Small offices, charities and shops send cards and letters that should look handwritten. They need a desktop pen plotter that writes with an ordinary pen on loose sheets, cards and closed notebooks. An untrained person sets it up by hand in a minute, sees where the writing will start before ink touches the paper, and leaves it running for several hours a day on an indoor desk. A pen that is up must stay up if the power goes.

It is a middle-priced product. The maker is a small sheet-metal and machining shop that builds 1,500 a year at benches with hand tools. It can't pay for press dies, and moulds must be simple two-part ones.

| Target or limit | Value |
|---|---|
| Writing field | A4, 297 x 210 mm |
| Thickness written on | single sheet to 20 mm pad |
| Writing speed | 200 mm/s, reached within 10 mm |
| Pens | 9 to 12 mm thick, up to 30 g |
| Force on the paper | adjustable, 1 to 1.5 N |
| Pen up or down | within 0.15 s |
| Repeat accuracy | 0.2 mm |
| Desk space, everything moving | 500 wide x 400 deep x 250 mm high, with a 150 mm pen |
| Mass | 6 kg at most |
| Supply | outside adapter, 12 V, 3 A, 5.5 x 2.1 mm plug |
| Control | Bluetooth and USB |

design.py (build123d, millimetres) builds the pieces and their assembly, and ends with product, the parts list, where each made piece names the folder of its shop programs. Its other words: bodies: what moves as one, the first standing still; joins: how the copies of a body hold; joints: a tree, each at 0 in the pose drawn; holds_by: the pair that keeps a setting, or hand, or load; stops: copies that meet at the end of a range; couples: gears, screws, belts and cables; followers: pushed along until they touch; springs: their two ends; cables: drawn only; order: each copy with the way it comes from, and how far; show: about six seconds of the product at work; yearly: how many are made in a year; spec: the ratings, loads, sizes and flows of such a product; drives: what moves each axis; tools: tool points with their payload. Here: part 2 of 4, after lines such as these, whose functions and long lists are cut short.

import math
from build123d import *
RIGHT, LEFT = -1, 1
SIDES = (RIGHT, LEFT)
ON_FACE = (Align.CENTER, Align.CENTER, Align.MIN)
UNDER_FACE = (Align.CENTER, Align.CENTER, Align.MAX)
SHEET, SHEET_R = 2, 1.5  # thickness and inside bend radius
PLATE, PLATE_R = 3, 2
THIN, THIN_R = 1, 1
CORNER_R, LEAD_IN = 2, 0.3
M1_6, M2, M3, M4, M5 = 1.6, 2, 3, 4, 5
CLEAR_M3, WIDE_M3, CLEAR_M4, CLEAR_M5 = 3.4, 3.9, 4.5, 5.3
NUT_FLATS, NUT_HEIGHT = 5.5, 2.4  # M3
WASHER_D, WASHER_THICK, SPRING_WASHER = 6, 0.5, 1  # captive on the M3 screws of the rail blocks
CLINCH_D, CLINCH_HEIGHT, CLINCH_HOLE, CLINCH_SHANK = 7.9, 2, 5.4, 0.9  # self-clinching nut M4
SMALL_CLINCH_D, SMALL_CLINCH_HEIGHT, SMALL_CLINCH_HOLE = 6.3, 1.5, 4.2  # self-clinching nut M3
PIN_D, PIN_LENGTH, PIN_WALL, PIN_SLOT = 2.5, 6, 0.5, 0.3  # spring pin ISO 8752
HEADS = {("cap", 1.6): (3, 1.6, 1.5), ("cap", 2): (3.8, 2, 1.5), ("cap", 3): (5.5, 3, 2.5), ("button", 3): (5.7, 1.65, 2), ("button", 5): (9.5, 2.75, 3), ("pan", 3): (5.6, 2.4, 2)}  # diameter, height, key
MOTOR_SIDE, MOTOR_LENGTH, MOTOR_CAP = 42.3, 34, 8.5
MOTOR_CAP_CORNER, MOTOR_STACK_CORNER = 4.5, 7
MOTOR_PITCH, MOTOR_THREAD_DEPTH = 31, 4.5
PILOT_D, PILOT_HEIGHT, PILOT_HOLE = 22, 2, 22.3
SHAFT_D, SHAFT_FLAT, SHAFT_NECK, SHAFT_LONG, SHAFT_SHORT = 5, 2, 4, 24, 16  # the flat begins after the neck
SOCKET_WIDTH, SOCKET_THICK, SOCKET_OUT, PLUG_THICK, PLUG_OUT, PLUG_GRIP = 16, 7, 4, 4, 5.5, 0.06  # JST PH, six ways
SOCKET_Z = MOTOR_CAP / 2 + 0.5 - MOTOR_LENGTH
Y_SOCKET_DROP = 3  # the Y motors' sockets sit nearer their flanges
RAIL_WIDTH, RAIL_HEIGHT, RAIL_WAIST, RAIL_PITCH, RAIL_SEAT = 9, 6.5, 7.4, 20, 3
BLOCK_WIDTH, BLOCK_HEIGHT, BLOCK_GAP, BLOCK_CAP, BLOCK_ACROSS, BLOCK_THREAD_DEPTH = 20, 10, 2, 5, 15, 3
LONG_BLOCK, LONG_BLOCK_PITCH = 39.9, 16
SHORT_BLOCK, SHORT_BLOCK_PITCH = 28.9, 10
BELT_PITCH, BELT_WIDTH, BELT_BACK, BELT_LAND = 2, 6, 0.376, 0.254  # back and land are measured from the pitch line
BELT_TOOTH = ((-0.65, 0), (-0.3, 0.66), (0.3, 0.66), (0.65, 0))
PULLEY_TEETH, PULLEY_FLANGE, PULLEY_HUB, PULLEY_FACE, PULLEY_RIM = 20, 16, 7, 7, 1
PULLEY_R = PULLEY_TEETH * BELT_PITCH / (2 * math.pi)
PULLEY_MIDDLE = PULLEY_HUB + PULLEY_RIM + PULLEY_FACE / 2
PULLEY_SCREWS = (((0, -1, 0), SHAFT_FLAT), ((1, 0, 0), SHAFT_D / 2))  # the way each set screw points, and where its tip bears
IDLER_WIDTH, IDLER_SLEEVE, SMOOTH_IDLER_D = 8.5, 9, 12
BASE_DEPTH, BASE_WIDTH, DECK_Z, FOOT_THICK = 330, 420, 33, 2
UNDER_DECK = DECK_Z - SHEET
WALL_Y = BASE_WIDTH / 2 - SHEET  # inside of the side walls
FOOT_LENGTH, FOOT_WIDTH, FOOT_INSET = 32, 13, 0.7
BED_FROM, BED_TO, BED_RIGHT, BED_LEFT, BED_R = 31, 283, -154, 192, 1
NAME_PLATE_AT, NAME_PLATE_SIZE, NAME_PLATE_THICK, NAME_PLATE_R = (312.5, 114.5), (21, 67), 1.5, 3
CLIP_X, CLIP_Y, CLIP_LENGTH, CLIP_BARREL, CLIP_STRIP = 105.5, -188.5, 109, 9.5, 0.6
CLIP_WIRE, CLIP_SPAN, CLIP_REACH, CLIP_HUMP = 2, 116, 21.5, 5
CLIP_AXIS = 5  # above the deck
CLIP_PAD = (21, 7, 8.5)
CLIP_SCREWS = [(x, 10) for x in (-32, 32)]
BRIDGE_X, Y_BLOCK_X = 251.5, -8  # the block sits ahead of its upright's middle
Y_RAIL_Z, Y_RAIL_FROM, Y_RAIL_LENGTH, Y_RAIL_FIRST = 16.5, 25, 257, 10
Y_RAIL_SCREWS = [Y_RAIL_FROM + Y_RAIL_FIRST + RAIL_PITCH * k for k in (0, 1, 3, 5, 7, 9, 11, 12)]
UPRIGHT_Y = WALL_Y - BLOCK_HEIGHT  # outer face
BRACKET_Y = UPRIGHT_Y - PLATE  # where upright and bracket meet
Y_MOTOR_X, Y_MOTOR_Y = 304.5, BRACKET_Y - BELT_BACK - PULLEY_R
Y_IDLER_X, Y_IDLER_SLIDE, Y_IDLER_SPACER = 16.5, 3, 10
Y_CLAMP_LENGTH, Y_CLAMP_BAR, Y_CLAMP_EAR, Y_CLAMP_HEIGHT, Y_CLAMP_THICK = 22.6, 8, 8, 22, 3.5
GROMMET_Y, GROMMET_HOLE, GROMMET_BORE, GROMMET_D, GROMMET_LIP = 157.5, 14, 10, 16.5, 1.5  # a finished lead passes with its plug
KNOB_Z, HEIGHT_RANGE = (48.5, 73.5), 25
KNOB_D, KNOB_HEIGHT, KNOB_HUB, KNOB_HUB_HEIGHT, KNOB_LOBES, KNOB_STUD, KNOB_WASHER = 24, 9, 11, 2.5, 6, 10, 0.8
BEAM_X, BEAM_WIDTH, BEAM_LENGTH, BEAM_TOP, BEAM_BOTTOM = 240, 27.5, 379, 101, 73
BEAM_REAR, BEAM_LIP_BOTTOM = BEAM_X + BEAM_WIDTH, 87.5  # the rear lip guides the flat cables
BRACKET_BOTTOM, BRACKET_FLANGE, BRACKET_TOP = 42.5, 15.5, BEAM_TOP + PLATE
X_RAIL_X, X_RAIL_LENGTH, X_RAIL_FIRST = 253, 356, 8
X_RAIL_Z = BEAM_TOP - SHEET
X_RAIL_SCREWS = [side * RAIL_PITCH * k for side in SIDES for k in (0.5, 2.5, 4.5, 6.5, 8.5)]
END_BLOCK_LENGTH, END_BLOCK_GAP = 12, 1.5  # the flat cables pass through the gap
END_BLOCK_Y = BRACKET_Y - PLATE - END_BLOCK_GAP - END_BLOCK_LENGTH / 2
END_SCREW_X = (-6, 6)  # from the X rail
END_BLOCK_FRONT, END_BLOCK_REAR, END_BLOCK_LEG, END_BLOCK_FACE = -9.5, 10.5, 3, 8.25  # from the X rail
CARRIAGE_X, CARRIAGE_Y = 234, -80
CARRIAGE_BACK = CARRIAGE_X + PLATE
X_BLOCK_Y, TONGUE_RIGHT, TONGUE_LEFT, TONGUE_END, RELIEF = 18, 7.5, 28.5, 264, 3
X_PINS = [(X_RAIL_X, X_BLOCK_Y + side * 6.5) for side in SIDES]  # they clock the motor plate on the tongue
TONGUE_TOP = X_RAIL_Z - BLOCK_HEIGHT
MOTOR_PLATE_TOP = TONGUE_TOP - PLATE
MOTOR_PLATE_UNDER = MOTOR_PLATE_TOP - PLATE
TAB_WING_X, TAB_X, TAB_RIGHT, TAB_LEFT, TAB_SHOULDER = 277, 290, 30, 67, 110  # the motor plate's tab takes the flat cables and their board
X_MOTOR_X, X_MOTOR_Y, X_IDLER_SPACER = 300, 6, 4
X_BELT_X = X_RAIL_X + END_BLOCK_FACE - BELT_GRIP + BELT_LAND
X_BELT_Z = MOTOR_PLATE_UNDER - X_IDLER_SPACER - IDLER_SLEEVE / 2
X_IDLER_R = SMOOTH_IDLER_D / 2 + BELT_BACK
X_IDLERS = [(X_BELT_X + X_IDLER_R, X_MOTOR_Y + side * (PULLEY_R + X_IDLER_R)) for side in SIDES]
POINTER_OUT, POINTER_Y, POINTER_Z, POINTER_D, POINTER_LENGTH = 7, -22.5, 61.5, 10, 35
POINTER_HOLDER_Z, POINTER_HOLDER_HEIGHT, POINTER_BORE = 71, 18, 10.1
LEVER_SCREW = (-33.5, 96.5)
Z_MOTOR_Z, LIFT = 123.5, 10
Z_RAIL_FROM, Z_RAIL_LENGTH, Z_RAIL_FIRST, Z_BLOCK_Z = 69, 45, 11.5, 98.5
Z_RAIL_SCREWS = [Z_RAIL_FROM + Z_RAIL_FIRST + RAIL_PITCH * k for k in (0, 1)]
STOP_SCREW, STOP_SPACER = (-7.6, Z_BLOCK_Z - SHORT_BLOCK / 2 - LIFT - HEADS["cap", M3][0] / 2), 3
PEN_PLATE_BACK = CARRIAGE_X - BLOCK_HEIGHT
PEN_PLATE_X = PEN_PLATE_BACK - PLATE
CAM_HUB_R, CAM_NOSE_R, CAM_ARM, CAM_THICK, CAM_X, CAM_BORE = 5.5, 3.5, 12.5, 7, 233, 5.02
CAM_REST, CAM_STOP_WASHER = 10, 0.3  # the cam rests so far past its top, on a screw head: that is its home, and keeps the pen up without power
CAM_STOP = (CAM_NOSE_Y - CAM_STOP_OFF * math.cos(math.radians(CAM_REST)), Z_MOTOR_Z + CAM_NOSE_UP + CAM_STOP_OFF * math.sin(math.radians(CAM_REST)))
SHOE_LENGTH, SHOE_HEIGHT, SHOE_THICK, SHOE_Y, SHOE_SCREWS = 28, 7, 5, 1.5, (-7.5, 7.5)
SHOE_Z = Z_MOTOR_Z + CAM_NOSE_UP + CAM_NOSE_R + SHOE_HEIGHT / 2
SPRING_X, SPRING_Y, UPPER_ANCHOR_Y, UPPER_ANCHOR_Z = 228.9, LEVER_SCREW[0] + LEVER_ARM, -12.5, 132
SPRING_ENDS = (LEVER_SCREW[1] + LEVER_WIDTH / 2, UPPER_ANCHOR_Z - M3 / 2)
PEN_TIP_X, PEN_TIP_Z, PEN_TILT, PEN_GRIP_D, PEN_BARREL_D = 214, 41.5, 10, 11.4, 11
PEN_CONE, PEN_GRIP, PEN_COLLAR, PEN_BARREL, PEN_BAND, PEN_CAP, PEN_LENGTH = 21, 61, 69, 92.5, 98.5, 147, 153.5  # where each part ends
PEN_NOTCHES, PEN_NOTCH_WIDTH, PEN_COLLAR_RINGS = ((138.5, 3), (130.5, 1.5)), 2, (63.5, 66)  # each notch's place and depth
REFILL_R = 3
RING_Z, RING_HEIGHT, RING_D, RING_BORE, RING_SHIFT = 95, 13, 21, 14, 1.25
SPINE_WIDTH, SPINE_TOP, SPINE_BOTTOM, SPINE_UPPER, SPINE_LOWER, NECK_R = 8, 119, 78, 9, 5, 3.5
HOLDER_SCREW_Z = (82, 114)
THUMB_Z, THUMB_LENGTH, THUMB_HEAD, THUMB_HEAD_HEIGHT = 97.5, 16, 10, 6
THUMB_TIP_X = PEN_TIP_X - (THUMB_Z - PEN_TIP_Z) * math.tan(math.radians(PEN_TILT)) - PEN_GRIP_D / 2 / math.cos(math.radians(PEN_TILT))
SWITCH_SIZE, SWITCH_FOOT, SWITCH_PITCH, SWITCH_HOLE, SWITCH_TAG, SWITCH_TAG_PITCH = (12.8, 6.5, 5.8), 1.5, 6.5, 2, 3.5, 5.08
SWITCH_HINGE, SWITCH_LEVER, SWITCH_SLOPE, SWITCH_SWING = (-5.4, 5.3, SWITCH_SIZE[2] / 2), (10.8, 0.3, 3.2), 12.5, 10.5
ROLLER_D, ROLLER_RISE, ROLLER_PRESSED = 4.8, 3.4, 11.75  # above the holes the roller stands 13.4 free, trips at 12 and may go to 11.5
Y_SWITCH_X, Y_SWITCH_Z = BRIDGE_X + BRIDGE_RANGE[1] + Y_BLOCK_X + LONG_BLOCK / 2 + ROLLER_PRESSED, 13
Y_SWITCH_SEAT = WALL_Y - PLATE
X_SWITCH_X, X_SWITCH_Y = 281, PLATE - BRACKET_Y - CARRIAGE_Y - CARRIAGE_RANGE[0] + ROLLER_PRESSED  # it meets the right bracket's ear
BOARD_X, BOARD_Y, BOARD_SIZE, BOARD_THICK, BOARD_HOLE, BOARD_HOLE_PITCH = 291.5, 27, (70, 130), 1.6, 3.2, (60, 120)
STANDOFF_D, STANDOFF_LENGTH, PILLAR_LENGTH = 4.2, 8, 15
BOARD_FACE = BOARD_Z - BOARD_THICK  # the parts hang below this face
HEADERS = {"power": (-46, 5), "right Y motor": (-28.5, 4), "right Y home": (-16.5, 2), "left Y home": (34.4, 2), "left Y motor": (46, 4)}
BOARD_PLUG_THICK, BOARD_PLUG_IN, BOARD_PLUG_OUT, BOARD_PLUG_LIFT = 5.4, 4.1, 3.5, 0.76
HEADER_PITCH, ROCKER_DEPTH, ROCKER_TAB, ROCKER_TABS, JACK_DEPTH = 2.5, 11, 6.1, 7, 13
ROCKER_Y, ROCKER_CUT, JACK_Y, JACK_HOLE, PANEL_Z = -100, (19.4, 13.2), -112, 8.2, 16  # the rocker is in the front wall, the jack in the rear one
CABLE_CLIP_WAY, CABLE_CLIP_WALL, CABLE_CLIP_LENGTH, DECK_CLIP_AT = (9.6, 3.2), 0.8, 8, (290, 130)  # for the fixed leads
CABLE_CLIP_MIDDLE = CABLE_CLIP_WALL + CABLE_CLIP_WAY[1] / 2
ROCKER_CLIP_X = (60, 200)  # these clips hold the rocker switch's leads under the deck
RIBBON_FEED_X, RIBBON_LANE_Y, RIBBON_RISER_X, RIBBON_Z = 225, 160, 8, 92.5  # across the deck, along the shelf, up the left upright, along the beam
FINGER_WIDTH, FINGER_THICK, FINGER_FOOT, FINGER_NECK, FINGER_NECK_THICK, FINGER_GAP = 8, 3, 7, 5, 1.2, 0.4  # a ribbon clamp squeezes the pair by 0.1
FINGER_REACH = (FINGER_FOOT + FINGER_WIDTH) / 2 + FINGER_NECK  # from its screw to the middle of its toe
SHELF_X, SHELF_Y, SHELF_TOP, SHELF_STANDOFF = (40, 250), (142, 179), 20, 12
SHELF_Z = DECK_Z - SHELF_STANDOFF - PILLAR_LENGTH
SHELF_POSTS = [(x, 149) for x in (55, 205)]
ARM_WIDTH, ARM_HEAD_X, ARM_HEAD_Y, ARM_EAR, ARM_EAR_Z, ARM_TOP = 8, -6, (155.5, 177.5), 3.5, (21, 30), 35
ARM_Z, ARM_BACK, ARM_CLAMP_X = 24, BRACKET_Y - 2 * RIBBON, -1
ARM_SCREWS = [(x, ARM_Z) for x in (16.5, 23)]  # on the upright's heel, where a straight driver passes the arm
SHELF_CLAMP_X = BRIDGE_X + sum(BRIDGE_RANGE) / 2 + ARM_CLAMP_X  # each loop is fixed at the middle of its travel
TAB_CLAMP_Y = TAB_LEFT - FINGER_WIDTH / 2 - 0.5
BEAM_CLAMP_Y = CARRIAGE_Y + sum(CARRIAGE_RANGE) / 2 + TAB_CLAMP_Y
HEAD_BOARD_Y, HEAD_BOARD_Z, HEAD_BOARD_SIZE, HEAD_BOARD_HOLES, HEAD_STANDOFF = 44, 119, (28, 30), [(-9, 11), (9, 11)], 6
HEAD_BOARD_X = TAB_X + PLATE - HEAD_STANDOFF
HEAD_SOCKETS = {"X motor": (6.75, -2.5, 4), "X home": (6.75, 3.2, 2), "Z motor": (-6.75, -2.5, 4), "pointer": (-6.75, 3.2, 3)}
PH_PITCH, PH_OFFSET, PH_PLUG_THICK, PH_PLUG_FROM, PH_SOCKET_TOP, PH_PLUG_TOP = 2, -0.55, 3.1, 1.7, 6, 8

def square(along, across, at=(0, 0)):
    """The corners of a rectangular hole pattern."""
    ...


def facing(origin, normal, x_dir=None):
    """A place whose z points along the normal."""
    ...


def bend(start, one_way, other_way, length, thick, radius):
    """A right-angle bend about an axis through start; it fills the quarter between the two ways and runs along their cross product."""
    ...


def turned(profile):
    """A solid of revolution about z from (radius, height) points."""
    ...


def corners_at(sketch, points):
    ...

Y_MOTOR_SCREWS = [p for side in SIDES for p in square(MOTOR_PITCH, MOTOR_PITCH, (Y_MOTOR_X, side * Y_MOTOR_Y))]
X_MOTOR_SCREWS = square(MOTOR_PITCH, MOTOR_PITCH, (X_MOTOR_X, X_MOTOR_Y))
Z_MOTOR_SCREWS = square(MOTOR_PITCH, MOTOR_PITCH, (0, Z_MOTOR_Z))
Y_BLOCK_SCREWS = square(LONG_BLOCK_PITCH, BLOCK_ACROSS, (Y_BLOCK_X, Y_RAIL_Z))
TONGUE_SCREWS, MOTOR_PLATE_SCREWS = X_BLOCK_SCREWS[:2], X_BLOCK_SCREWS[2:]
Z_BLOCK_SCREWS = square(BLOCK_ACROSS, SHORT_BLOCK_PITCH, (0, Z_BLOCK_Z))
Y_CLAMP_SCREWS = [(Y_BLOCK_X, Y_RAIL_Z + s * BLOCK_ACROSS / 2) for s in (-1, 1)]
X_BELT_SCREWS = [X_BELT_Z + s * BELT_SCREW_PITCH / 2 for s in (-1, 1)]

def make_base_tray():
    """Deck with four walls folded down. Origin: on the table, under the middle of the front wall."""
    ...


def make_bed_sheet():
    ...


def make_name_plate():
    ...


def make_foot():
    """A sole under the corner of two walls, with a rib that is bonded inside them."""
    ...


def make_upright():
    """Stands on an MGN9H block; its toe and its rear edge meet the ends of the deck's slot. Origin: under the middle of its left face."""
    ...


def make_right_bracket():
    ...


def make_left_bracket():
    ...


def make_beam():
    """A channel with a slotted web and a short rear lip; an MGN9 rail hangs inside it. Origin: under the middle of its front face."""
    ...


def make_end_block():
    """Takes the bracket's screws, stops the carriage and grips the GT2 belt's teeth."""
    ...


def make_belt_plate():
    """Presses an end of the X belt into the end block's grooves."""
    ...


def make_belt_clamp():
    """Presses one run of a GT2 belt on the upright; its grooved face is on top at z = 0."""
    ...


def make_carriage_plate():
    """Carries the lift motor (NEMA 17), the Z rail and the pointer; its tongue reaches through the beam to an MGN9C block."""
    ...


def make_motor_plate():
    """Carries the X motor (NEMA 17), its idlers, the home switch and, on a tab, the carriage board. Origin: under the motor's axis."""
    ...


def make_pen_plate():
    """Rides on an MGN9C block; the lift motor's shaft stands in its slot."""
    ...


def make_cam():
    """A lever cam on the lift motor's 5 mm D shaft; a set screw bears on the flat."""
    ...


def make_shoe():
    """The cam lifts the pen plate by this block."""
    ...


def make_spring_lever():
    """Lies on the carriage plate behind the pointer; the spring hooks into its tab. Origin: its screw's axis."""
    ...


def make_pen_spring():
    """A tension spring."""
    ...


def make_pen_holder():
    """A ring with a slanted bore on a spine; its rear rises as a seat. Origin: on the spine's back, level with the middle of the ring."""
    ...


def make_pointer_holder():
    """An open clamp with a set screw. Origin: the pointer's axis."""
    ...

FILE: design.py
def make_cable_shelf():
    """The Y loop of the flat cables rolls on its floor, and its wall shuts the belt off. Origin: under the tray's, level with its underside."""
    outer, length, middle = THIN + THIN_R, SHELF_X[1] - SHELF_X[0], sum(SHELF_X) / 2
    bend_y = SHELF_Y[1] - outer
    with BuildPart() as shelf:
        with BuildSketch() as floor:
            with Locations((middle, bend_y)):
                Rectangle(length, bend_y - SHELF_Y[0], align=(Align.CENTER, Align.MAX))
            fillet(floor.vertices().group_by(Axis.Y)[0], CORNER_R)
            with Locations(*SHELF_POSTS):
                Circle(CLEAR_M3 / 2, mode=Mode.SUBTRACT)
            with Locations((SHELF_CLAMP_X, RIBBON_LANE_Y - FINGER_REACH)):
                Circle(SMALL_CLINCH_HOLE / 2, mode=Mode.SUBTRACT)
        extrude(amount=THIN)
        add(bend((SHELF_X[1], bend_y, outer), (0, 1, 0), (0, 0, -1), length, THIN, THIN_R))
        with BuildSketch(Plane.XZ.offset(-SHELF_Y[1])) as wall:
            with Locations((middle, outer)):
                Rectangle(length, SHELF_TOP - SHELF_Z - THIN_R, align=(Align.CENTER, Align.MIN))
            fillet(wall.vertices().group_by(Axis.Y)[-1], CORNER_R)
        extrude(amount=THIN)
    return shelf.part


def make_cable_arm():
    """Carries the flat cables over the left belt; its blade shuts them in against the upright, right through the deck's slot. Origin: under the upright's middle, on the tray's centre line."""
    outer = THIN + THIN_R
    front, rear, bend_y, bend_z = RIBBON_RISER_X - ARM_WIDTH / 2, RIBBON_RISER_X + ARM_WIDTH / 2, ARM_BACK - outer, ARM_Z + outer
    with BuildPart() as arm:
        with BuildSketch(Plane.XZ.offset(-ARM_BACK)) as face:
            ear_end = [(ARM_SCREWS[1][0] + ARM_EAR, z) for z in ARM_EAR_Z]
            blade = [(rear, ARM_EAR_Z[1]), (rear, ARM_TOP), (front, ARM_TOP)]
            Polygon((front, bend_z), (rear + THIN, bend_z), (rear + THIN, ARM_EAR_Z[0]), *ear_end, *blade, align=None)
            fillet(corners_at(face, ear_end), CORNER_R)
            fillet(corners_at(face, [(rear + THIN, ARM_EAR_Z[0]), *blade]), 0.5)
            with Locations((rear + THIN / 2, bend_z)):  # bend relief
                Circle(THIN / 2, mode=Mode.SUBTRACT)
            with Locations(*ARM_SCREWS):
                Circle(CLEAR_M3 / 2, mode=Mode.SUBTRACT)
        extrude(amount=THIN)
        add(bend((rear, bend_y, bend_z), (0, 1, 0), (0, 0, -1), ARM_WIDTH, THIN, THIN_R))
        with BuildSketch(Plane.XY.offset(ARM_Z)) as reach:
            rounded = [(front, ARM_HEAD_Y[1]), (ARM_HEAD_X, ARM_HEAD_Y[1]), (ARM_HEAD_X, ARM_HEAD_Y[0]), (rear, ARM_HEAD_Y[0])]
            Polygon((rear, bend_y), (front, bend_y), *rounded, align=None)
            fillet(corners_at(reach, rounded), CORNER_R)
            with Locations((ARM_CLAMP_X, RIBBON_LANE_Y + FINGER_REACH)):
                Circle(SMALL_CLINCH_HOLE / 2, mode=Mode.SUBTRACT)
        extrude(amount=THIN)
    return arm.part


def finger_profile():
    neck, toe, tip = FINGER_FOOT / 2, FINGER_REACH - FINGER_WIDTH / 2, FINGER_REACH + FINGER_WIDTH / 2
    with BuildSketch(Plane.XZ) as profile:
        rounded = [(neck, FINGER_THICK - FINGER_NECK_THICK), (toe, FINGER_THICK - FINGER_NECK_THICK), (toe, FINGER_GAP)]
        Polygon((-neck, 0), (neck, 0), *rounded, (tip, FINGER_GAP), (tip, FINGER_THICK), (-neck, FINGER_THICK), align=None)
        fillet(corners_at(profile, rounded), 0.6)
    return profile.sketch


def make_ribbon_clamp():
    """A finger whose springy neck presses its toe on the flat cables. Origin: under its screw."""
    with BuildPart() as clamp:
        extrude(finger_profile(), amount=FINGER_WIDTH / 2, both=True)
        ends = clamp.edges().filter_by(Axis.Z).group_by(Axis.X)
        fillet(ends[0] + ends[-1], 1)
        Hole(CLEAR_M3 / 2)
    return clamp.part


# ---------------------------------------------------------------- bought parts


def make_motor():
    """Flange on z = 0, body below; the leads leave at -y."""
    with BuildPart() as case:
        for top, tall, corner in ((0, MOTOR_CAP, MOTOR_CAP_CORNER), (-MOTOR_CAP, MOTOR_LENGTH - 2 * MOTOR_CAP, MOTOR_STACK_CORNER), (MOTOR_CAP - MOTOR_LENGTH, MOTOR_CAP, MOTOR_CAP_CORNER)):
            with BuildSketch(Plane.XY.offset(top)) as section:
                Rectangle(MOTOR_SIDE, MOTOR_SIDE)
                chamfer(section.vertices(), corner)
                fillet(section.vertices(), 2)
            extrude(amount=-tall)
        chamfer(case.faces().sort_by(Axis.Z)[0].edges(), 0.5)
        Cylinder(PILOT_D / 2, PILOT_HEIGHT, align=ON_FACE)
        with Locations((0, 0, PILOT_HEIGHT)):
            Hole(SHAFT_D / 2 + 0.05, MOTOR_LENGTH + PILOT_HEIGHT)
        with Locations(*square(MOTOR_PITCH, MOTOR_PITCH)):
            Cylinder(M3 / 2, MOTOR_THREAD_DEPTH, align=UNDER_FACE, mode=Mode.SUBTRACT)
        with Locations((0, 0, -MOTOR_LENGTH)):
            Cylinder(4.5, 2, align=ON_FACE, mode=Mode.SUBTRACT)  # the rear bearing lies in here
            with Locations(*square(MOTOR_PITCH, MOTOR_PITCH)):  # sunk heads of the tie screws
                Cylinder(3, 2.5, align=ON_FACE, mode=Mode.SUBTRACT)
                with Locations((0, 0, 0.6)):
                    Cylinder(2.6, 2, align=ON_FACE)
                    Box(3, 0.7, 1, align=ON_FACE, mode=Mode.SUBTRACT)
                    Box(0.7, 3, 1, align=ON_FACE, mode=Mode.SUBTRACT)
    return case.part


def make_motor_shaft(length):
    with BuildPart() as shaft:
        with Locations((0, 0, length)):
            Cylinder(SHAFT_D / 2, length + MOTOR_LENGTH - 2, align=UNDER_FACE)
        chamfer(shaft.edges().group_by(Axis.Z)[-1], 0.3)
        with Locations((0, -SHAFT_FLAT, SHAFT_NECK)):
            Box(SHAFT_D, 1, length, align=(Align.CENTER, Align.MAX, Align.MIN), mode=Mode.SUBTRACT)
    return shaft.part


def make_motor_socket():
    with BuildPart() as socket:
        with Locations(facing((0, -MOTOR_SIDE / 2, SOCKET_Z), (0, -1, 0), (1, 0, 0))):
            Box(SOCKET_WIDTH, SOCKET_THICK, SOCKET_OUT, align=ON_FACE)
            with Locations((0, 0, 0.5)):
                Box(SOCKET_WIDTH - 2, PLUG_THICK, SOCKET_OUT, align=ON_FACE, mode=Mode.SUBTRACT)
                with Locations((0, PLUG_THICK / 2)):  # keyway
                    Box(8, 1.2, SOCKET_OUT, align=ON_FACE, mode=Mode.SUBTRACT)
    return socket.part


def make_motor_plug():
    with BuildPart() as plug:
        with Locations(facing((0, -MOTOR_SIDE / 2 - 0.5, SOCKET_Z), (0, -1, 0), (1, 0, 0))):
            Box(SOCKET_WIDTH - 2 + PLUG_GRIP, PLUG_THICK, PLUG_OUT - 0.5, align=ON_FACE)
            with Locations((0, PLUG_THICK / 2)):  # key
                Box(7.8, 1, SOCKET_OUT - 0.5, align=ON_FACE)
    return plug.part


def make_board_plug(ways):
    """JST XH. Origin: on the board's face, at its edge; it goes in along +x."""
    with BuildPart() as plug:
        with Locations((0, 0, BOARD_PLUG_LIFT)):
            Box(BOARD_PLUG_IN, HEADER_PITCH * (ways - 1) + 3.3, BOARD_PLUG_THICK, align=(Align.MIN, Align.CENTER, Align.MIN))
            Box(BOARD_PLUG_OUT, HEADER_PITCH * (ways - 1) + 4.8, BOARD_PLUG_THICK, align=(Align.MAX, Align.CENTER, Align.MIN))
    return plug.part


def make_carriage_plug(ways):
    """JST PH. Origin: on the board's face, in the middle of the socket's pins; it goes in along -z."""
    with BuildPart() as plug:
        with Locations((0, PH_OFFSET, PH_PLUG_FROM)):
            Box(PH_PITCH * ways + 0.5 + PLUG_GRIP, PH_PLUG_THICK, PH_SOCKET_TOP - PH_PLUG_FROM, align=ON_FACE)
        with Locations((0, PH_OFFSET, PH_SOCKET_TOP)):
            Box(PH_PITCH * ways + 1.8, PH_PLUG_THICK + 1.4, PH_PLUG_TOP - PH_SOCKET_TOP, align=ON_FACE)
        with Locations((0, 0, PH_PLUG_FROM)):
            with GridLocations(PH_PITCH, 1, ways, 1):
                Box(0.8, 0.8, PH_SOCKET_TOP - PH_PLUG_FROM, align=ON_FACE, mode=Mode.SUBTRACT)
    return plug.part


def rail_section(play=0):
    w, n, h = RAIL_WIDTH / 2 + play, RAIL_WAIST / 2 + play, RAIL_HEIGHT
    half = [(w, -play), (w, 0.45 * h), (n, 0.58 * h), (n, 0.68 * h), (w, 0.8 * h), (w, 0.95 * h + play), (w - 0.05 * h, h + play)]
    with BuildSketch(Plane.YZ) as section:
        Polygon(*half, *[(-y, z) for y, z in reversed(half)], align=None)
    return section.sketch


def make_rail(length, first):
    """Seat on z = 0, from x = 0 to its length."""
    with BuildPart() as rail:
        extrude(rail_section(), amount=length, dir=(1, 0, 0))
        with Locations(*[(first + RAIL_PITCH * k, 0, RAIL_HEIGHT) for k in range(int((length - first - 5) // RAIL_PITCH) + 1)]):
            CounterBoreHole(1.75, 3, RAIL_HEIGHT - RAIL_SEAT)
    return rail.part


def make_block(length, pitch):
    with BuildPart() as block:
        with Locations((0, 0, BLOCK_GAP)):
            Box(length - 2 * BLOCK_CAP, BLOCK_WIDTH, BLOCK_HEIGHT - BLOCK_GAP, align=ON_FACE)
            Box(length, BLOCK_WIDTH - 0.6, BLOCK_HEIGHT - BLOCK_GAP - 0.4, align=ON_FACE)  # end caps with wipers
        extrude(rail_section(0.05), amount=length, both=True, mode=Mode.SUBTRACT)
        with Locations(*[(x, y, BLOCK_HEIGHT) for x, y in square(pitch, BLOCK_ACROSS)]):
            Cylinder(M3 / 2, BLOCK_THREAD_DEPTH, align=UNDER_FACE, mode=Mode.SUBTRACT)
    return block.part


def pulley_teeth():
    with BuildSketch() as teeth:
        Circle(PULLEY_R - BELT_LAND)
        with PolarLocations(PULLEY_R - BELT_LAND - 0.05, PULLEY_TEETH, start_angle=180 / PULLEY_TEETH):
            Circle(0.72, mode=Mode.SUBTRACT)
    return teeth.sketch


def make_pulley():
    with BuildPart() as pulley:
        Cylinder(PULLEY_FLANGE / 2, PULLEY_HUB + PULLEY_RIM, align=ON_FACE)
        with BuildSketch(Plane.XY.offset(PULLEY_HUB + PULLEY_RIM)):
            add(pulley_teeth())
        extrude(amount=PULLEY_FACE)
        with Locations((0, 0, PULLEY_HUB + PULLEY_RIM + PULLEY_FACE)):
            Cylinder(PULLEY_FLANGE / 2, PULLEY_RIM, align=ON_FACE)
        Hole(SHAFT_D / 2)
        with Locations(*[facing((0, 0, PULLEY_HUB / 2), way) for way, _ in PULLEY_SCREWS]):
            Cylinder(M3 / 2, PULLEY_FLANGE, align=ON_FACE, mode=Mode.SUBTRACT)
    return pulley.part


def make_idler(bore, toothed):
    """The wheel with its bearings' outer rings, centred on z = 0."""
    with BuildPart() as wheel:
        if toothed:
            extrude(pulley_teeth(), amount=PULLEY_FACE / 2, both=True)
        else:
            Cylinder(SMOOTH_IDLER_D / 2, PULLEY_FACE)
        with Locations(*[(0, 0, side * (IDLER_WIDTH + PULLEY_FACE) / 4) for side in SIDES]):
            Cylinder(PULLEY_FLANGE / 2, (IDLER_WIDTH - PULLEY_FACE) / 2)
        Hole(bore / 2 + 1.25)
    return wheel.part


def make_idler_core(bore):
    """The bearings' inner rings."""
    with BuildPart() as core:
        Cylinder(bore / 2 + 1.2, IDLER_SLEEVE)
        Hole(bore / 2 + 0.02)
    return core.part


def belt(path, first=BELT_PITCH / 2):
    """A GT2 belt along its pitch line in the plane; its teeth lie on the left, the first one so far from the start."""
    length = path.length

    def point(s, depth):
        at, way = path.position_at(s / length), path.tangent_at(s / length)
        return at.X - depth * way.Y, at.Y + depth * way.X

    middles = [first + k * BELT_PITCH for k in range(int(length))]
    toothed = [point(s + u, BELT_LAND + h) for s in middles if 0.7 < s < length - 0.7 for u, h in BELT_TOOTH]
    with BuildPart() as piece:
        with BuildSketch(Plane.XY.offset(-BELT_WIDTH / 2)):
            with BuildLine():
                start = 0
                for edge in path.order_edges():
                    ends = [point(min(start + f * edge.length, length), -BELT_BACK) for f in (0, 0.5, 1)]
                    Line(ends[0], ends[2]) if edge.geom_type == GeomType.LINE else ThreePointArc(*ends)
                    start += edge.length
                if not path.is_closed:
                    Polyline(point(0, -BELT_BACK), point(0, BELT_LAND), *toothed, point(length, BELT_LAND), point(length, -BELT_BACK))
            make_face()
            if path.is_closed:
                Polygon(*toothed, align=None, mode=Mode.SUBTRACT)
        extrude(amount=BELT_WIDTH, dir=(0, 0, 1))
    return piece.part


def make_y_belt():
    """An endless belt. Origin: the motor's axis."""
    r, idler = PULLEY_R, Y_IDLER_X - Y_MOTOR_X
    with BuildLine() as path:
        Line((idler, -r), (0, -r))
        ThreePointArc((0, -r), (r, 0), (0, r))
        Line((0, r), (idler, r))
        ThreePointArc((idler, r), (idler - r, 0), (idler, -r))
    return belt(path.wire())


def make_x_belt_run(side):
    """The X belt is one length. Its loop travels with the carriage, so it is drawn apart from the straight runs on each side."""
    line, far, near = X_BELT_X - X_MOTOR_X, side * (END_BLOCK_Y + END_BLOCK_LENGTH / 2) - CARRIAGE_Y - X_MOTOR_Y, side * (PULLEY_R + X_IDLER_R)
    with BuildLine() as path:
        Line((line, min(far, near)), (line, max(far, near)))
    return belt(path.wire(), BELT_PITCH / 2 if side == RIGHT else (far - near - BELT_PITCH / 2) % BELT_PITCH)


def make_x_belt_loop():
    """Led round the pulley by the two idlers. Origin: the motor's axis."""
    r, line = PULLEY_R, X_BELT_X - X_MOTOR_X
    with BuildLine() as path:
        RadiusArc((line, -r - X_IDLER_R), (line + X_IDLER_R, -r), X_IDLER_R)
        Line((line + X_IDLER_R, -r), (0, -r))
        ThreePointArc((0, -r), (r, 0), (0, r))
        Line((0, r), (line + X_IDLER_R, r))
        RadiusArc((line + X_IDLER_R, r), (line, r + X_IDLER_R), X_IDLER_R)
    return belt(path.wire(), (path.wire().length / 2 + BELT_PITCH / 2) % BELT_PITCH)


def make_knob():
    with BuildPart() as knob:
        with BuildSketch(Plane.XY.offset(KNOB_HUB_HEIGHT)) as star:
            Circle(KNOB_D / 2)
            with PolarLocations(0.6 * KNOB_D, KNOB_LOBES, start_angle=180 / KNOB_LOBES):
                Circle(0.21 * KNOB_D, mode=Mode.SUBTRACT)
            fillet(star.vertices(), 2)
        extrude(amount=KNOB_HEIGHT - KNOB_HUB_HEIGHT)
        fillet(knob.faces().sort_by(Axis.Z)[-1].edges(), 1.5)
        with Locations((0, 0, KNOB_HEIGHT + 11)):
            Sphere(12, mode=Mode.SUBTRACT)  # thumb dish
        Cylinder(KNOB_HUB / 2, KNOB_HUB_HEIGHT, align=ON_FACE)
        add(turned([(0, -KNOB_STUD), (M4 / 2 - 0.4, -KNOB_STUD), (M4 / 2, 0.4 - KNOB_STUD), (M4 / 2, 0), (0, 0)]))
    return knob.part


def make_thumb_screw():
    with BuildPart() as screw:
        Cylinder(THUMB_HEAD / 2, THUMB_HEAD_HEIGHT, align=ON_FACE)
        chamfer(screw.edges().filter_by(GeomType.CIRCLE), 0.6)
        with PolarLocations(THUMB_HEAD / 2 + 0.1, 18):
            Cylinder(0.45, THUMB_HEAD_HEIGHT, align=ON_FACE, mode=Mode.SUBTRACT)
        add(turned([(0, -THUMB_LENGTH), (M4 / 2 - 0.6, -THUMB_LENGTH), (M4 / 2, 0.6 - THUMB_LENGTH), (M4 / 2, 0), (0, 0)]))
    return screw.part


def make_pen_refill():
    return turned([(0, 0), (0.35, 0.1), (1.1, 2.5), (1.1, 12), (REFILL_R, 20), (REFILL_R, PEN_CAP - 20), (0, PEN_CAP - 20)])


def make_pen_cone():
    return turned([(1.1, 4.7), (1.7, 4.7), (3.4, 12), (4.6, PEN_CONE), (REFILL_R, PEN_CONE), (REFILL_R, 20), (1.1, 12)])


def make_pen_grip():
    r = PEN_GRIP_D / 2
    return turned([(REFILL_R, PEN_CONE), (5, PEN_CONE), (r, PEN_CONE + 9), (r, PEN_GRIP), (REFILL_R, PEN_GRIP)])


def make_pen_collar():
    rings = [(r, at + u) for at in PEN_COLLAR_RINGS for r, u in ((4.8, -0.4), (4.4, 0), (4.8, 0.4))]
    return turned([(REFILL_R, PEN_GRIP), (4.8, PEN_GRIP), *rings, (4.8, PEN_COLLAR - 1), (5.5, PEN_COLLAR), (REFILL_R, PEN_COLLAR)])


def make_pen_cap():
    r = PEN_BARREL_D / 2
    with BuildPart() as cap:
        add(turned([(REFILL_R, PEN_BAND), (r, PEN_BAND), (r, PEN_CAP - 20), (r - 0.5, PEN_CAP - 1), (r - 1.3, PEN_CAP), (0, PEN_CAP), (0, PEN_CAP - 20), (REFILL_R, PEN_CAP - 20)]))
        with BuildSketch(Plane.XZ):  # pocket clip
            with BuildLine():
                Spline((3, PEN_CAP - 0.5), (7.6, PEN_CAP - 3), (8.8, PEN_CAP - 11), (7.8, PEN_CAP - 32), (6.6, PEN_BAND + 1))
                Polyline((6.6, PEN_BAND + 1), (r - 0.2, PEN_BAND + 1), (r - 0.2, PEN_BAND + 4), (6.2, PEN_CAP - 32), (6.2, PEN_CAP - 14), (3, PEN_CAP - 12), (3, PEN_CAP - 0.5))
            make_face()
        extrude(amount=2.2, both=True)
        for at, depth in PEN_NOTCHES:
            with Locations((depth - r, 0, at)):
                Box(depth, PEN_BARREL_D, PEN_NOTCH_WIDTH, align=(Align.MAX, Align.CENTER, Align.CENTER), mode=Mode.SUBTRACT)
    return cap.part


def make_pen_button():
    return turned([(0, PEN_CAP), (2.3, PEN_CAP), (2.3, PEN_LENGTH - 1), (1.5, PEN_LENGTH), (0, PEN_LENGTH)])


def make_pointer():
    r = POINTER_D / 2
    return turned([(0, 2), (1.5, 2), (1.5, 0), (r - 0.4, 0), (r, 0.4), (r, 8.6), (r - 0.5, 8.6), (r - 0.5, 9.3), (r, 9.3), (r, POINTER_LENGTH - 0.4), (r - 0.4, POINTER_LENGTH), (0, POINTER_LENGTH)])


def make_clip_base():
    """The strip and the barrel that holds the clip's spring. Origin: on the deck, under the middle of the barrel."""
    with BuildPart() as base:
        with BuildSketch():
            with Locations((0, 7.5)):
                RectangleRounded(CLIP_LENGTH, 15, 2)
            with Locations(*CLIP_SCREWS):
                Circle(CLEAR_M3 / 2, mode=Mode.SUBTRACT)
        extrude(amount=CLIP_STRIP)
        with Locations(facing((0, 0, CLIP_AXIS), (1, 0, 0))):
            Cylinder(CLIP_BARREL / 2, CLIP_LENGTH)
            Cylinder(CLIP_BARREL / 2 - CLIP_STRIP, CLIP_LENGTH - 4, mode=Mode.SUBTRACT)
            Cylinder(CLIP_WIRE / 2 + 0.05, CLIP_LENGTH, mode=Mode.SUBTRACT)
    return base.part


def make_clip_lever():
    """The wire with its finger hump and two corner pads."""
    x, y, z = CLIP_SPAN / 2, CLIP_REACH, CLIP_AXIS + 1.5
    half = [(CLIP_LENGTH / 2 - 10, 0, CLIP_AXIS), (x, 0, CLIP_AXIS), (x, y, z)]
    with BuildPart() as lever:
        for side in SIDES:
            with BuildLine() as arm:
                FilletPolyline(*[(side * a, b, c) for a, b, c in half], radius=2)
            with BuildSketch(Plane(arm.line @ 0, z_dir=arm.line % 0)):
                Circle(CLIP_WIRE / 2)
            sweep(path=arm.line)
        with BuildLine() as bar:
            FilletPolyline((-x + 10, y, z), (-18, y, z), (0, y, z + CLIP_HUMP + 1), (18, y, z), (x - 10, y, z), radius=18)
        with BuildSketch(Plane(bar.line @ 0, z_dir=bar.line % 0)):
            Circle(CLIP_WIRE / 2)
        sweep(path=bar.line)
        with BuildSketch():
            with GridLocations(CLIP_SPAN + 6 - CLIP_PAD[0], 1, 2, 1):
                with Locations((0, y)):
                    RectangleRounded(CLIP_PAD[0], CLIP_PAD[1], 1.5)
        extrude(amount=CLIP_PAD[2])
    return lever.part


def make_switch_case():
    """Broad side on z = 0, origin between its holes; the lever lies at +y."""
    long, high, thick = SWITCH_SIZE
    with BuildPart() as case:
        with Locations((0, high / 2 - SWITCH_FOOT)):
            Box(long, high, thick, align=ON_FACE)
        chamfer(case.edges().filter_by(Axis.Z), 0.4)
        with GridLocations(SWITCH_PITCH, 1, 2, 1):
            Hole(SWITCH_HOLE / 2)
        with Locations(SWITCH_HINGE):
            Cylinder(0.65, SWITCH_LEVER[2] + 0.2, mode=Mode.SUBTRACT)
        with Locations(*[(k * SWITCH_TAG_PITCH, -SWITCH_FOOT - SWITCH_TAG / 2, thick / 2) for k in (-1, 0, 1)]):
            Box(0.5, SWITCH_TAG, 1.2)
    return case.part


def make_switch_lever():
    reach, _, wide = SWITCH_LEVER
    with BuildPart() as lever:
        with Locations(Location(SWITCH_HINGE, (0, 0, SWITCH_SLOPE))):
            Cylinder(0.6, wide)  # rolled end, the hinge
            Box(*SWITCH_LEVER, align=(Align.MIN, Align.CENTER, Align.CENTER))
            with Locations((reach, 0)):
                Box(2, ROLLER_RISE + 0.8, wide, align=(Align.CENTER, Align.MIN, Align.CENTER))  # fork
            with Locations((reach, ROLLER_RISE)):
                Cylinder(ROLLER_D / 2, wide - 0.6)
    return lever.part

def make_rocker_switch():
    with BuildPart() as switch:
        Box(21, 15, 2, align=ON_FACE)
        Box(19, 12.7, ROCKER_DEPTH, align=UNDER_FACE)
        with BuildSketch(Plane.XZ):  # rocker
            Polygon((-8.3, 2), (8.3, 2), (8.3, 5.1), (0, 3), (-8.3, 3), align=None)
        extrude(amount=5, both=True)
        with BuildSketch(Plane.XZ):  # snap wedges
            Polygon((9.4, -SHEET), (10.1, -SHEET), (9.4, -8), align=None)
            mirror(about=Plane.YZ)
        extrude(amount=2.8, both=True)
        with Locations(*[(side * ROCKER_TABS / 2, 0, -ROCKER_DEPTH) for side in SIDES]):
            Box(0.8, 4.8, ROCKER_TAB, align=UNDER_FACE)
    return switch.part


def make_jack():
    return turned([(0, -JACK_DEPTH), (3.25, -JACK_DEPTH), (3.25, -8), (4, -8), (4, 0), (5, 0), (5, 2), (2.85, 2), (2.85, -7), (1, -7), (1, 0.5), (0, 0.5)])


def make_grommet():
    bore, hole, rim = GROMMET_BORE / 2, GROMMET_HOLE / 2, GROMMET_D / 2
    return turned([(bore, GROMMET_LIP), (rim - 1, GROMMET_LIP), (rim, GROMMET_LIP - 1), (rim, 0), (hole, 0), (hole, -SHEET), (rim, -SHEET),
                   (rim, 1 - SHEET - GROMMET_LIP), (rim - 1, -SHEET - GROMMET_LIP), (bore, -SHEET - GROMMET_LIP)])


def make_cable_clip():
    """An adhesive clip for flat cable: the leads pass along y."""
    wide, high = CABLE_CLIP_WAY
    with BuildPart() as clip:
        with BuildSketch(Plane.XZ):
            with Locations((0, CABLE_CLIP_MIDDLE)):
                Rectangle(wide + 2 * CABLE_CLIP_WALL, high + 2 * CABLE_CLIP_WALL)
                Rectangle(wide, high, mode=Mode.SUBTRACT)
        extrude(amount=CABLE_CLIP_LENGTH / 2, both=True)
    return clip.part


def make_spring_pin():
    """From z = 0 down, as pressed in."""
    with BuildPart() as pin:
        Cylinder(PIN_D / 2, PIN_LENGTH, align=UNDER_FACE)
        chamfer(pin.edges().filter_by(GeomType.CIRCLE), PIN_WALL / 2)
        Hole(PIN_D / 2 - PIN_WALL)
        Box(PIN_SLOT, PIN_D, PIN_LENGTH, align=(Align.CENTER, Align.MAX, Align.MAX), mode=Mode.SUBTRACT)
    return pin.part


def make_tube(outside, bore, length):
    """Washers, spacers and round standoffs."""
    with BuildPart() as tube:
        Cylinder(outside / 2, length, align=ON_FACE)
        Hole(bore / 2)
    return tube.part


def make_nut(d, flats, height, collar=0):
    with BuildPart() as nut:
        with BuildSketch():
            RegularPolygon(flats / 2, 6, major_radius=False)
        extrude(amount=height)
        if collar:
            Cylinder(flats / 2 - 0.3, height + collar, align=ON_FACE)
        Hole(d / 2)
    return nut.part


def make_clinch_nut(d, hole, outside, height):
    return turned([(d / 2, -CLINCH_SHANK), (hole / 2, -CLINCH_SHANK), (hole / 2, 0), (outside / 2, 0), (outside / 2, height), (d / 2, height)])


def make_pillar():
    with BuildPart() as pillar:
        with BuildSketch():
            RegularPolygon(2.75, 6, major_radius=False)
        extrude(amount=PILLAR_LENGTH)
        Cylinder(M3 / 2, 6, align=UNDER_FACE)
        with Locations((0, 0, PILLAR_LENGTH)):
            Hole(M3 / 2, 7)
    return pillar.part


def make_screw(kind, d, length):
    across, high, key = HEADS[kind, d]
    with BuildPart() as screw:
        with BuildSketch(Plane.XZ):
            with BuildLine():
                rim, crown = {"cap": (0.9, 0.45), "button": (0.15, 0.22), "pan": (0.45, 0.29)}[kind]
                Polyline((crown * across, high), (0, high), (0, -length), (0.38 * d, -length), (d / 2, 0.12 * d - length), (d / 2, 0), (across / 2, 0), (across / 2, rim * high))
                RadiusArc((across / 2, rim * high), (crown * across, high), -across * (0.1 if kind == "cap" else 0.5))
            make_face()
        revolve(axis=Axis.Z)
        with BuildSketch(Plane.XY.offset(high)):
            if kind == "pan":
                Rectangle(1.4 * key, 0.7)
                Rectangle(0.7, 1.4 * key)
            else:
                RegularPolygon(key / 2, 6, major_radius=False)
        extrude(amount=-0.55 * high, mode=Mode.SUBTRACT)
    return screw.part


def make_washer_screw(length, washers):
    """A button screw with captive washers of that thickness in all. Origin: under the washers."""
    with BuildPart() as screw:
        Cylinder(WASHER_D / 2, washers, align=ON_FACE)
        with Locations((0, 0, washers)):
            add(make_screw("button", M3, length))
    return screw.part


def make_set_screw(length):
    with BuildPart() as screw:
        add(turned([(0, -length), (1.15, -length), (M3 / 2, 0.35 - length), (M3 / 2, 0), (0, 0)]))
        with BuildSketch():
            RegularPolygon(0.75, 6, major_radius=False)
        extrude(amount=-1.2, mode=Mode.SUBTRACT)
    return screw.part


# ---------------------------------------------------------------- places

UP, DOWN, FORWARD, REARWARD = (0, 0, 1), (0, 0, -1), (-1, 0, 0), (1, 0, 0)
RIGHTWARD, LEFTWARD = (0, -1, 0), (0, 1, 0)
outward = lambda side: (0, side, 0)
inward = lambda side: (0, -side, 0)
head = lambda x, y, z: (x, CARRIAGE_Y + y, z)  # a point of the carriage

Y_MOTORS = [facing((Y_MOTOR_X, side * Y_MOTOR_Y, DECK_Z), DOWN, (-side, 0, 0)) for side in SIDES]
X_MOTOR = facing(head(X_MOTOR_X, X_MOTOR_Y, MOTOR_PLATE_TOP), DOWN, FORWARD)
Z_MOTOR = facing(head(CARRIAGE_BACK, 0, Z_MOTOR_Z), FORWARD, UP)
PULLEYS = [*[motor * Pos(0, 0, DECK_Z - Y_RAIL_Z - PULLEY_MIDDLE) for motor in Y_MOTORS], X_MOTOR * Pos(0, 0, MOTOR_PLATE_TOP - X_BELT_Z + PULLEY_MIDDLE) * Rot(0, 180, 0)]
Y_IDLERS = [(Y_IDLER_X, side * Y_MOTOR_Y, Y_RAIL_Z) for side in SIDES]
X_BELT = Pos(head(X_MOTOR_X, X_MOTOR_Y, X_BELT_Z))
AT_REST = Rot(0, 0, -CAM_REST)
CAM = facing(head(CAM_X, 0, Z_MOTOR_Z), FORWARD, UP) * AT_REST
PEN = Location(head(PEN_TIP_X, 0, PEN_TIP_Z), (0, -PEN_TILT, 0)) * Rot(0, 0, -40)
KNOBS = [facing((BRIDGE_X, side * UPRIGHT_Y, z), outward(side), REARWARD) * Rot(0, 0, turn) for side in SIDES for z, turn in zip(KNOB_Z, (0, 30))]
SWITCHES = [*[facing((Y_SWITCH_X, y, Y_SWITCH_Z), LEFTWARD, DOWN) for y in (-Y_SWITCH_SEAT, Y_SWITCH_SEAT - SWITCH_SIZE[2])], facing(head(X_SWITCH_X, X_SWITCH_Y, MOTOR_PLATE_TOP), UP, FORWARD)]
Y_SOCKETS = [motor * Pos(0, 0, Y_SOCKET_DROP) for motor in Y_MOTORS]
BOARD_PLUGS = {n: [facing((BOARD_X - BOARD_SIZE[0] / 2, BOARD_Y + y, BOARD_FACE), DOWN, REARWARD) for y, ways in HEADERS.values() if ways == n] for n in (2, 4, 5)}
CLIP = Pos(CLIP_X, CLIP_Y, DECK_Z)
DECK_CLIPS = [*[facing((DECK_CLIP_AT[0], side * DECK_CLIP_AT[1], UNDER_DECK), DOWN, REARWARD) for side in SIDES], *[facing((x, ROCKER_Y, UNDER_DECK), DOWN, LEFTWARD) for x in ROCKER_CLIP_X]]
HEAD_BOARD = facing(head(HEAD_BOARD_X, HEAD_BOARD_Y, HEAD_BOARD_Z), FORWARD, RIGHTWARD)
HEAD_PLUGS = {n: [HEAD_BOARD * Pos(u, v, BOARD_THICK) for u, v, ways in HEAD_SOCKETS.values() if ways == n] for n in (2, 3, 4)}
RIBBON_CLAMPS = [facing((SHELF_CLAMP_X, RIBBON_LANE_Y - FINGER_REACH, SHELF_Z), UP, LEFTWARD), facing((BRIDGE_X + ARM_CLAMP_X, RIBBON_LANE_Y + FINGER_REACH, ARM_Z), DOWN, RIGHTWARD),
                 facing((BEAM_REAR + WASHER_THICK, BEAM_CLAMP_Y - FINGER_REACH, RIBBON_Z), REARWARD, LEFTWARD), facing(head(TAB_X, TAB_CLAMP_Y, RIBBON_Z + FINGER_REACH), FORWARD, DOWN)]
RIBBON_WASHERS = [*[facing((BRIDGE_X + x, BRACKET_Y, z), RIGHTWARD) for x, z in ARM_SCREWS], RIBBON_CLAMPS[2] * Pos(0, 0, -WASHER_THICK)]
PINS = [*[(X_RAIL_X, side * END_BLOCK_Y, BEAM_TOP) for side in SIDES], *[head(x, y, TONGUE_TOP - 0.5) for x, y in X_PINS]]

if __name__ == "__main__":
    motor, long_shaft, long_block, set_screw = make_motor(), make_motor_shaft(SHAFT_LONG), make_block(LONG_BLOCK, LONG_BLOCK_PITCH), make_set_screw(4)
    upright, foot, end_block, belt_plate, belt_clamp, knob, pulley = make_upright(), make_foot(), make_end_block(), make_belt_plate(), make_belt_clamp(), make_knob(), make_pulley()
    y_rail, y_belt, y_idler, x_idler, switch, lever = make_rail(Y_RAIL_LENGTH, Y_RAIL_FIRST), make_y_belt(), make_idler(M5, True), make_idler(M3, False), make_switch_case(), make_switch_lever()
    cap5, cap6, cap10, small_cap = make_screw("cap", M3, 5), make_screw("cap", M3, 6), make_screw("cap", M3, 10), make_screw("cap", M1_6, 8)
    short_block, motor_socket, motor_plug, ribbon_clamp = make_block(SHORT_BLOCK, SHORT_BLOCK_PITCH), make_motor_socket(), make_motor_plug(), make_ribbon_clamp()
    block_screw, carriage_screw = make_washer_screw(6, WASHER_THICK), make_washer_screw(10, WASHER_THICK + SPRING_WASHER)
    button5, button6, button8, pan6, nut = make_screw("button", M3, 5), make_screw("button", M3, 6), make_screw("button", M3, 8), make_screw("pan", M3, 6), make_nut(M3, NUT_FLATS, NUT_HEIGHT)
    assembly = Compound(children=[
        Location() * make_base_tray(),  # Base tray-1
        Pos((BED_FROM + BED_TO) / 2, (BED_RIGHT + BED_LEFT) / 2, DECK_Z) * make_bed_sheet(),  # Bed sheet-1
        Pos(*NAME_PLATE_AT, DECK_Z) * make_name_plate(),  # Name plate-1
        *[Location((x, side * (BASE_WIDTH / 2 - FOOT_INSET - FOOT_LENGTH / 2), 0), turn) * foot for x, turn in ((FOOT_INSET, 0), (BASE_DEPTH - FOOT_INSET, 180)) for side in SIDES],  # Foot
        CLIP * make_clip_base(),  # Paper clip base-1
        CLIP * make_clip_lever(),  # Paper clip lever-1
        *[CLIP * Pos(x, y, CLIP_STRIP) * button5 for x, y in CLIP_SCREWS],  # Clip screw
        *[CLIP * facing((x, y, -SHEET), DOWN) * nut for x, y in CLIP_SCREWS],  # Clip nut
        *[place * motor for place in Y_MOTORS],  # Y motor
        *[place * long_shaft for place in Y_MOTORS],  # Y motor shaft
        *[place * motor_socket for place in Y_SOCKETS],  # Y motor socket
        *[facing((x, y, UNDER_DECK), DOWN) * cap6 for x, y in Y_MOTOR_SCREWS],  # Y motor screw
        *[place * pulley for place in PULLEYS],  # Pulley
        *[place * facing(Vector(way) * (tip + 4) + Vector(0, 0, PULLEY_HUB / 2), way) * set_screw for place in PULLEYS for way, tip in PULLEY_SCREWS],  # Pulley set screw
        *[facing((Y_RAIL_FROM, side * WALL_Y, Y_RAIL_Z), inward(side), REARWARD) * y_rail for side in SIDES],  # Y rail
        *[facing((BRIDGE_X + Y_BLOCK_X, side * WALL_Y, Y_RAIL_Z), inward(side), REARWARD) * long_block for side in SIDES],  # Y block
        *[facing((x, side * (WALL_Y - RAIL_SEAT), Y_RAIL_Z), inward(side)) * cap5 for side in SIDES for x in Y_RAIL_SCREWS],  # Y rail screw
        *[Pos(at) * y_idler for at in Y_IDLERS],  # Y idler
        *[Pos(at) * make_idler_core(M5) for at in Y_IDLERS],  # Y idler core
        *[Pos(x, y, UNDER_DECK - Y_IDLER_SPACER) * make_tube(10, CLEAR_M5, Y_IDLER_SPACER) for x, y, _ in Y_IDLERS],  # Y idler spacer
        *[Pos(x, y, DECK_Z) * make_screw("button", M5, 30) for x, y, _ in Y_IDLERS],  # Y idler screw
        *[facing((x, y, z - IDLER_SLEEVE / 2), DOWN) * make_nut(M5, 8, 4.7, 1.5) for x, y, z in Y_IDLERS],  # Y idler nut
        *[facing((Y_MOTOR_X, side * Y_MOTOR_Y, Y_RAIL_Z), (0, 0, -side), REARWARD) * y_belt for side in SIDES],  # Y belt
        *[Pos(BRIDGE_X, y) * upright for y in (-BRACKET_Y, UPRIGHT_Y)],  # Upright
        *[facing((BRIDGE_X + x, side * BRACKET_Y, z), inward(side)) * block_screw for side in SIDES for x, z in Y_BLOCK_SCREWS],  # Upright screw
        *[facing((BRIDGE_X + Y_BLOCK_X, side * BRACKET_Y, Y_RAIL_Z), outward(side), REARWARD) * belt_clamp for side in SIDES],  # Belt clamp
        *[facing((BRIDGE_X + x, side * (BRACKET_Y - Y_CLAMP_THICK), z), inward(side)) * button6 for side in SIDES for x, z in Y_CLAMP_SCREWS],  # Belt clamp screw
        Pos(BRIDGE_X, 0) * make_cable_arm(),  # Cable arm-1
        *[place * Pos(0, 0, WASHER_THICK + THIN) * button5 for place in RIBBON_WASHERS[:2]],  # Arm screw
        Pos(BRIDGE_X, -BRACKET_Y) * make_right_bracket(),  # Right bracket-1
        Pos(BRIDGE_X, BRACKET_Y) * make_left_bracket(),  # Left bracket-1
        *[facing((BRIDGE_X, side * (BRACKET_Y - PLATE), z), inward(side)) * make_clinch_nut(M4, CLINCH_HOLE, CLINCH_D, CLINCH_HEIGHT) for side in SIDES for z in KNOB_Z],  # Knob nut
        *[place * make_tube(9, 4.3, KNOB_WASHER) for place in KNOBS],  # Knob washer
        *[place * Pos(0, 0, KNOB_WASHER) * knob for place in KNOBS],  # Knob
        Pos(BEAM_X, 0) * make_beam(),  # Beam-1
        *[Pos(X_RAIL_X, side * END_BLOCK_Y) * end_block for side in SIDES],  # End block
        *[Pos(at) * make_spring_pin() for at in PINS],  # Spring pin
        *[Pos(X_RAIL_X + x, side * END_BLOCK_Y, BRACKET_TOP) * cap10 for side in SIDES for x in END_SCREW_X],  # Beam screw
        facing((X_RAIL_X, -X_RAIL_LENGTH / 2, X_RAIL_Z), DOWN, LEFTWARD) * make_rail(X_RAIL_LENGTH, X_RAIL_FIRST),  # X rail-1
        facing(head(X_RAIL_X, X_BLOCK_Y, X_RAIL_Z), DOWN, LEFTWARD) * short_block,  # X block-1
        *[facing((X_RAIL_X, y, X_RAIL_Z - RAIL_SEAT), DOWN) * cap5 for y in X_RAIL_SCREWS],  # X rail screw
        X_BELT * make_x_belt_run(RIGHT),  # X belt right run-1
        X_BELT * make_x_belt_loop(),  # X belt loop-1
        X_BELT * make_x_belt_run(LEFT),  # X belt left run-1
        *[facing((X_RAIL_X + END_BLOCK_FACE, side * END_BLOCK_Y, X_BELT_Z), REARWARD, LEFTWARD) * belt_plate for side in SIDES],  # Belt plate
        *[facing((X_RAIL_X + END_BLOCK_FACE + SHEET, side * END_BLOCK_Y, z), REARWARD) * button6 for side in SIDES for z in X_BELT_SCREWS],  # Belt plate screw
        Pos(CARRIAGE_X, CARRIAGE_Y) * make_carriage_plate(),  # Carriage plate-1
        Pos(head(X_MOTOR_X, X_MOTOR_Y, MOTOR_PLATE_UNDER)) * make_motor_plate(),  # Motor plate-1
        *[facing(head(x, y, MOTOR_PLATE_TOP), DOWN) * block_screw for x, y in TONGUE_SCREWS],  # Tongue screw
        *[facing(head(x, y, MOTOR_PLATE_UNDER), DOWN) * carriage_screw for x, y in MOTOR_PLATE_SCREWS],  # Carriage screw
        X_MOTOR * motor,  # X motor-1
        X_MOTOR * long_shaft,  # X motor shaft-1
        X_MOTOR * motor_socket,  # X motor socket-1
        *[facing(head(x, y, MOTOR_PLATE_UNDER), DOWN) * cap6 for x, y in X_MOTOR_SCREWS],  # X motor screw
        *[Pos(head(x, y, X_BELT_Z)) * x_idler for x, y in X_IDLERS],  # X idler
        *[Pos(head(x, y, X_BELT_Z)) * make_idler_core(M3) for x, y in X_IDLERS],  # X idler core
        *[Pos(head(x, y, MOTOR_PLATE_UNDER - X_IDLER_SPACER)) * make_tube(5, 3.2, X_IDLER_SPACER) for x, y in X_IDLERS],  # X idler spacer
        *[facing(head(x, y, X_BELT_Z - IDLER_SLEEVE / 2), DOWN) * make_screw("button", M3, 16) for x, y in X_IDLERS],  # X idler screw
        Z_MOTOR * motor,  # Z motor-1
        Z_MOTOR * AT_REST * make_motor_shaft(SHAFT_SHORT),  # Z motor shaft-1
        Z_MOTOR * motor_socket,  # Z motor socket-1
        *[place * motor_plug for place in (X_MOTOR, Z_MOTOR, *Y_SOCKETS)],  # Motor plug
        *[facing(head(CARRIAGE_X, y, z), FORWARD) * pan6 for y, z in Z_MOTOR_SCREWS],  # Z motor screw
        CAM * make_cam(),  # Cam-1
        CAM * facing((0, -SHAFT_FLAT - 3, CAM_THICK / 2), (0, -1, 0)) * make_set_screw(3),  # Cam set screw-1
        facing(head(CARRIAGE_X, *CAM_STOP), FORWARD) * make_tube(5, 2.2, CAM_STOP_WASHER),  # Cam stop washer-1
        facing(head(CARRIAGE_X - CAM_STOP_WASHER, *CAM_STOP), FORWARD) * make_screw("cap", M2, 3),  # Cam stop screw-1
        facing(head(CARRIAGE_X, 0, Z_RAIL_FROM), FORWARD, UP) * make_rail(Z_RAIL_LENGTH, Z_RAIL_FIRST),  # Z rail-1
        facing(head(CARRIAGE_X, 0, Z_BLOCK_Z), FORWARD, UP) * short_block,  # Z block-1
        *[facing(head(CARRIAGE_X - RAIL_SEAT, 0, z), FORWARD) * cap6 for z in Z_RAIL_SCREWS],  # Z rail screw
        facing(head(CARRIAGE_X, *STOP_SCREW), FORWARD) * make_tube(5, 3.2, STOP_SPACER),  # Stop spacer-1
        facing(head(CARRIAGE_X - STOP_SPACER, *STOP_SCREW), FORWARD) * cap6,  # Stop screw-1
        Pos(PEN_PLATE_X, CARRIAGE_Y) * make_pen_plate(),  # Pen plate-1
        *[facing(head(PEN_PLATE_X, y, z), FORWARD) * block_screw for y, z in Z_BLOCK_SCREWS],  # Pen plate screw
        facing(head(PEN_PLATE_BACK, SHOE_Y, SHOE_Z), REARWARD, LEFTWARD) * make_shoe(),  # Shoe-1
        *[facing(head(PEN_PLATE_BACK + SHOE_THICK, y, SHOE_Z), REARWARD) * button8 for y in SHOE_SCREWS],  # Shoe screw
        Pos(head(SPRING_X, SPRING_Y, SPRING_ENDS[0])) * make_pen_spring(),  # Pen spring-1
        facing(head(CARRIAGE_X, *LEVER_SCREW), FORWARD, LEFTWARD) * make_spring_lever(),  # Spring lever-1
        facing(head(CARRIAGE_X - THIN, *LEVER_SCREW), FORWARD) * button5,  # Lower spring screw-1
        facing(head(PEN_PLATE_X + 10, UPPER_ANCHOR_Y, UPPER_ANCHOR_Z), REARWARD) * make_screw("button", M3, 10),  # Upper spring screw-1
        facing(head(PEN_PLATE_BACK, UPPER_ANCHOR_Y, UPPER_ANCHOR_Z), REARWARD, UP) * nut,  # Spring nut-1
        Pos(head(PEN_PLATE_X, 0, RING_Z)) * make_pen_holder(),  # Pen holder-1
        facing(head(PEN_PLATE_X - SPINE_LOWER, 0, HOLDER_SCREW_Z[0]), FORWARD) * button8,  # Lower holder screw-1
        facing(head(PEN_PLATE_X - SPINE_UPPER, 0, HOLDER_SCREW_Z[1]), FORWARD) * make_screw("button", M3, 12),  # Upper holder screw-1
        facing(head(THUMB_TIP_X - THUMB_LENGTH, 0, THUMB_Z), FORWARD) * make_thumb_screw(),  # Thumb screw-1
        PEN * make_pen_refill(),  # Pen refill-1
        PEN * make_pen_cone(),  # Pen cone-1
        PEN * make_pen_grip(),  # Pen grip-1
        PEN * make_pen_collar(),  # Pen collar-1
        PEN * Pos(0, 0, PEN_COLLAR) * make_tube(PEN_BARREL_D, 2 * REFILL_R, PEN_BARREL - PEN_COLLAR),  # Pen barrel-1
        PEN * Pos(0, 0, PEN_BARREL) * make_tube(PEN_BARREL_D + 0.3, 2 * REFILL_R, PEN_BAND - PEN_BARREL),  # Pen band-1
        PEN * make_pen_cap(),  # Pen cap-1
        PEN * make_pen_button(),  # Pen button-1
        Pos(head(CARRIAGE_X - POINTER_OUT, POINTER_Y, POINTER_HOLDER_Z)) * make_pointer_holder(),  # Pointer holder-1
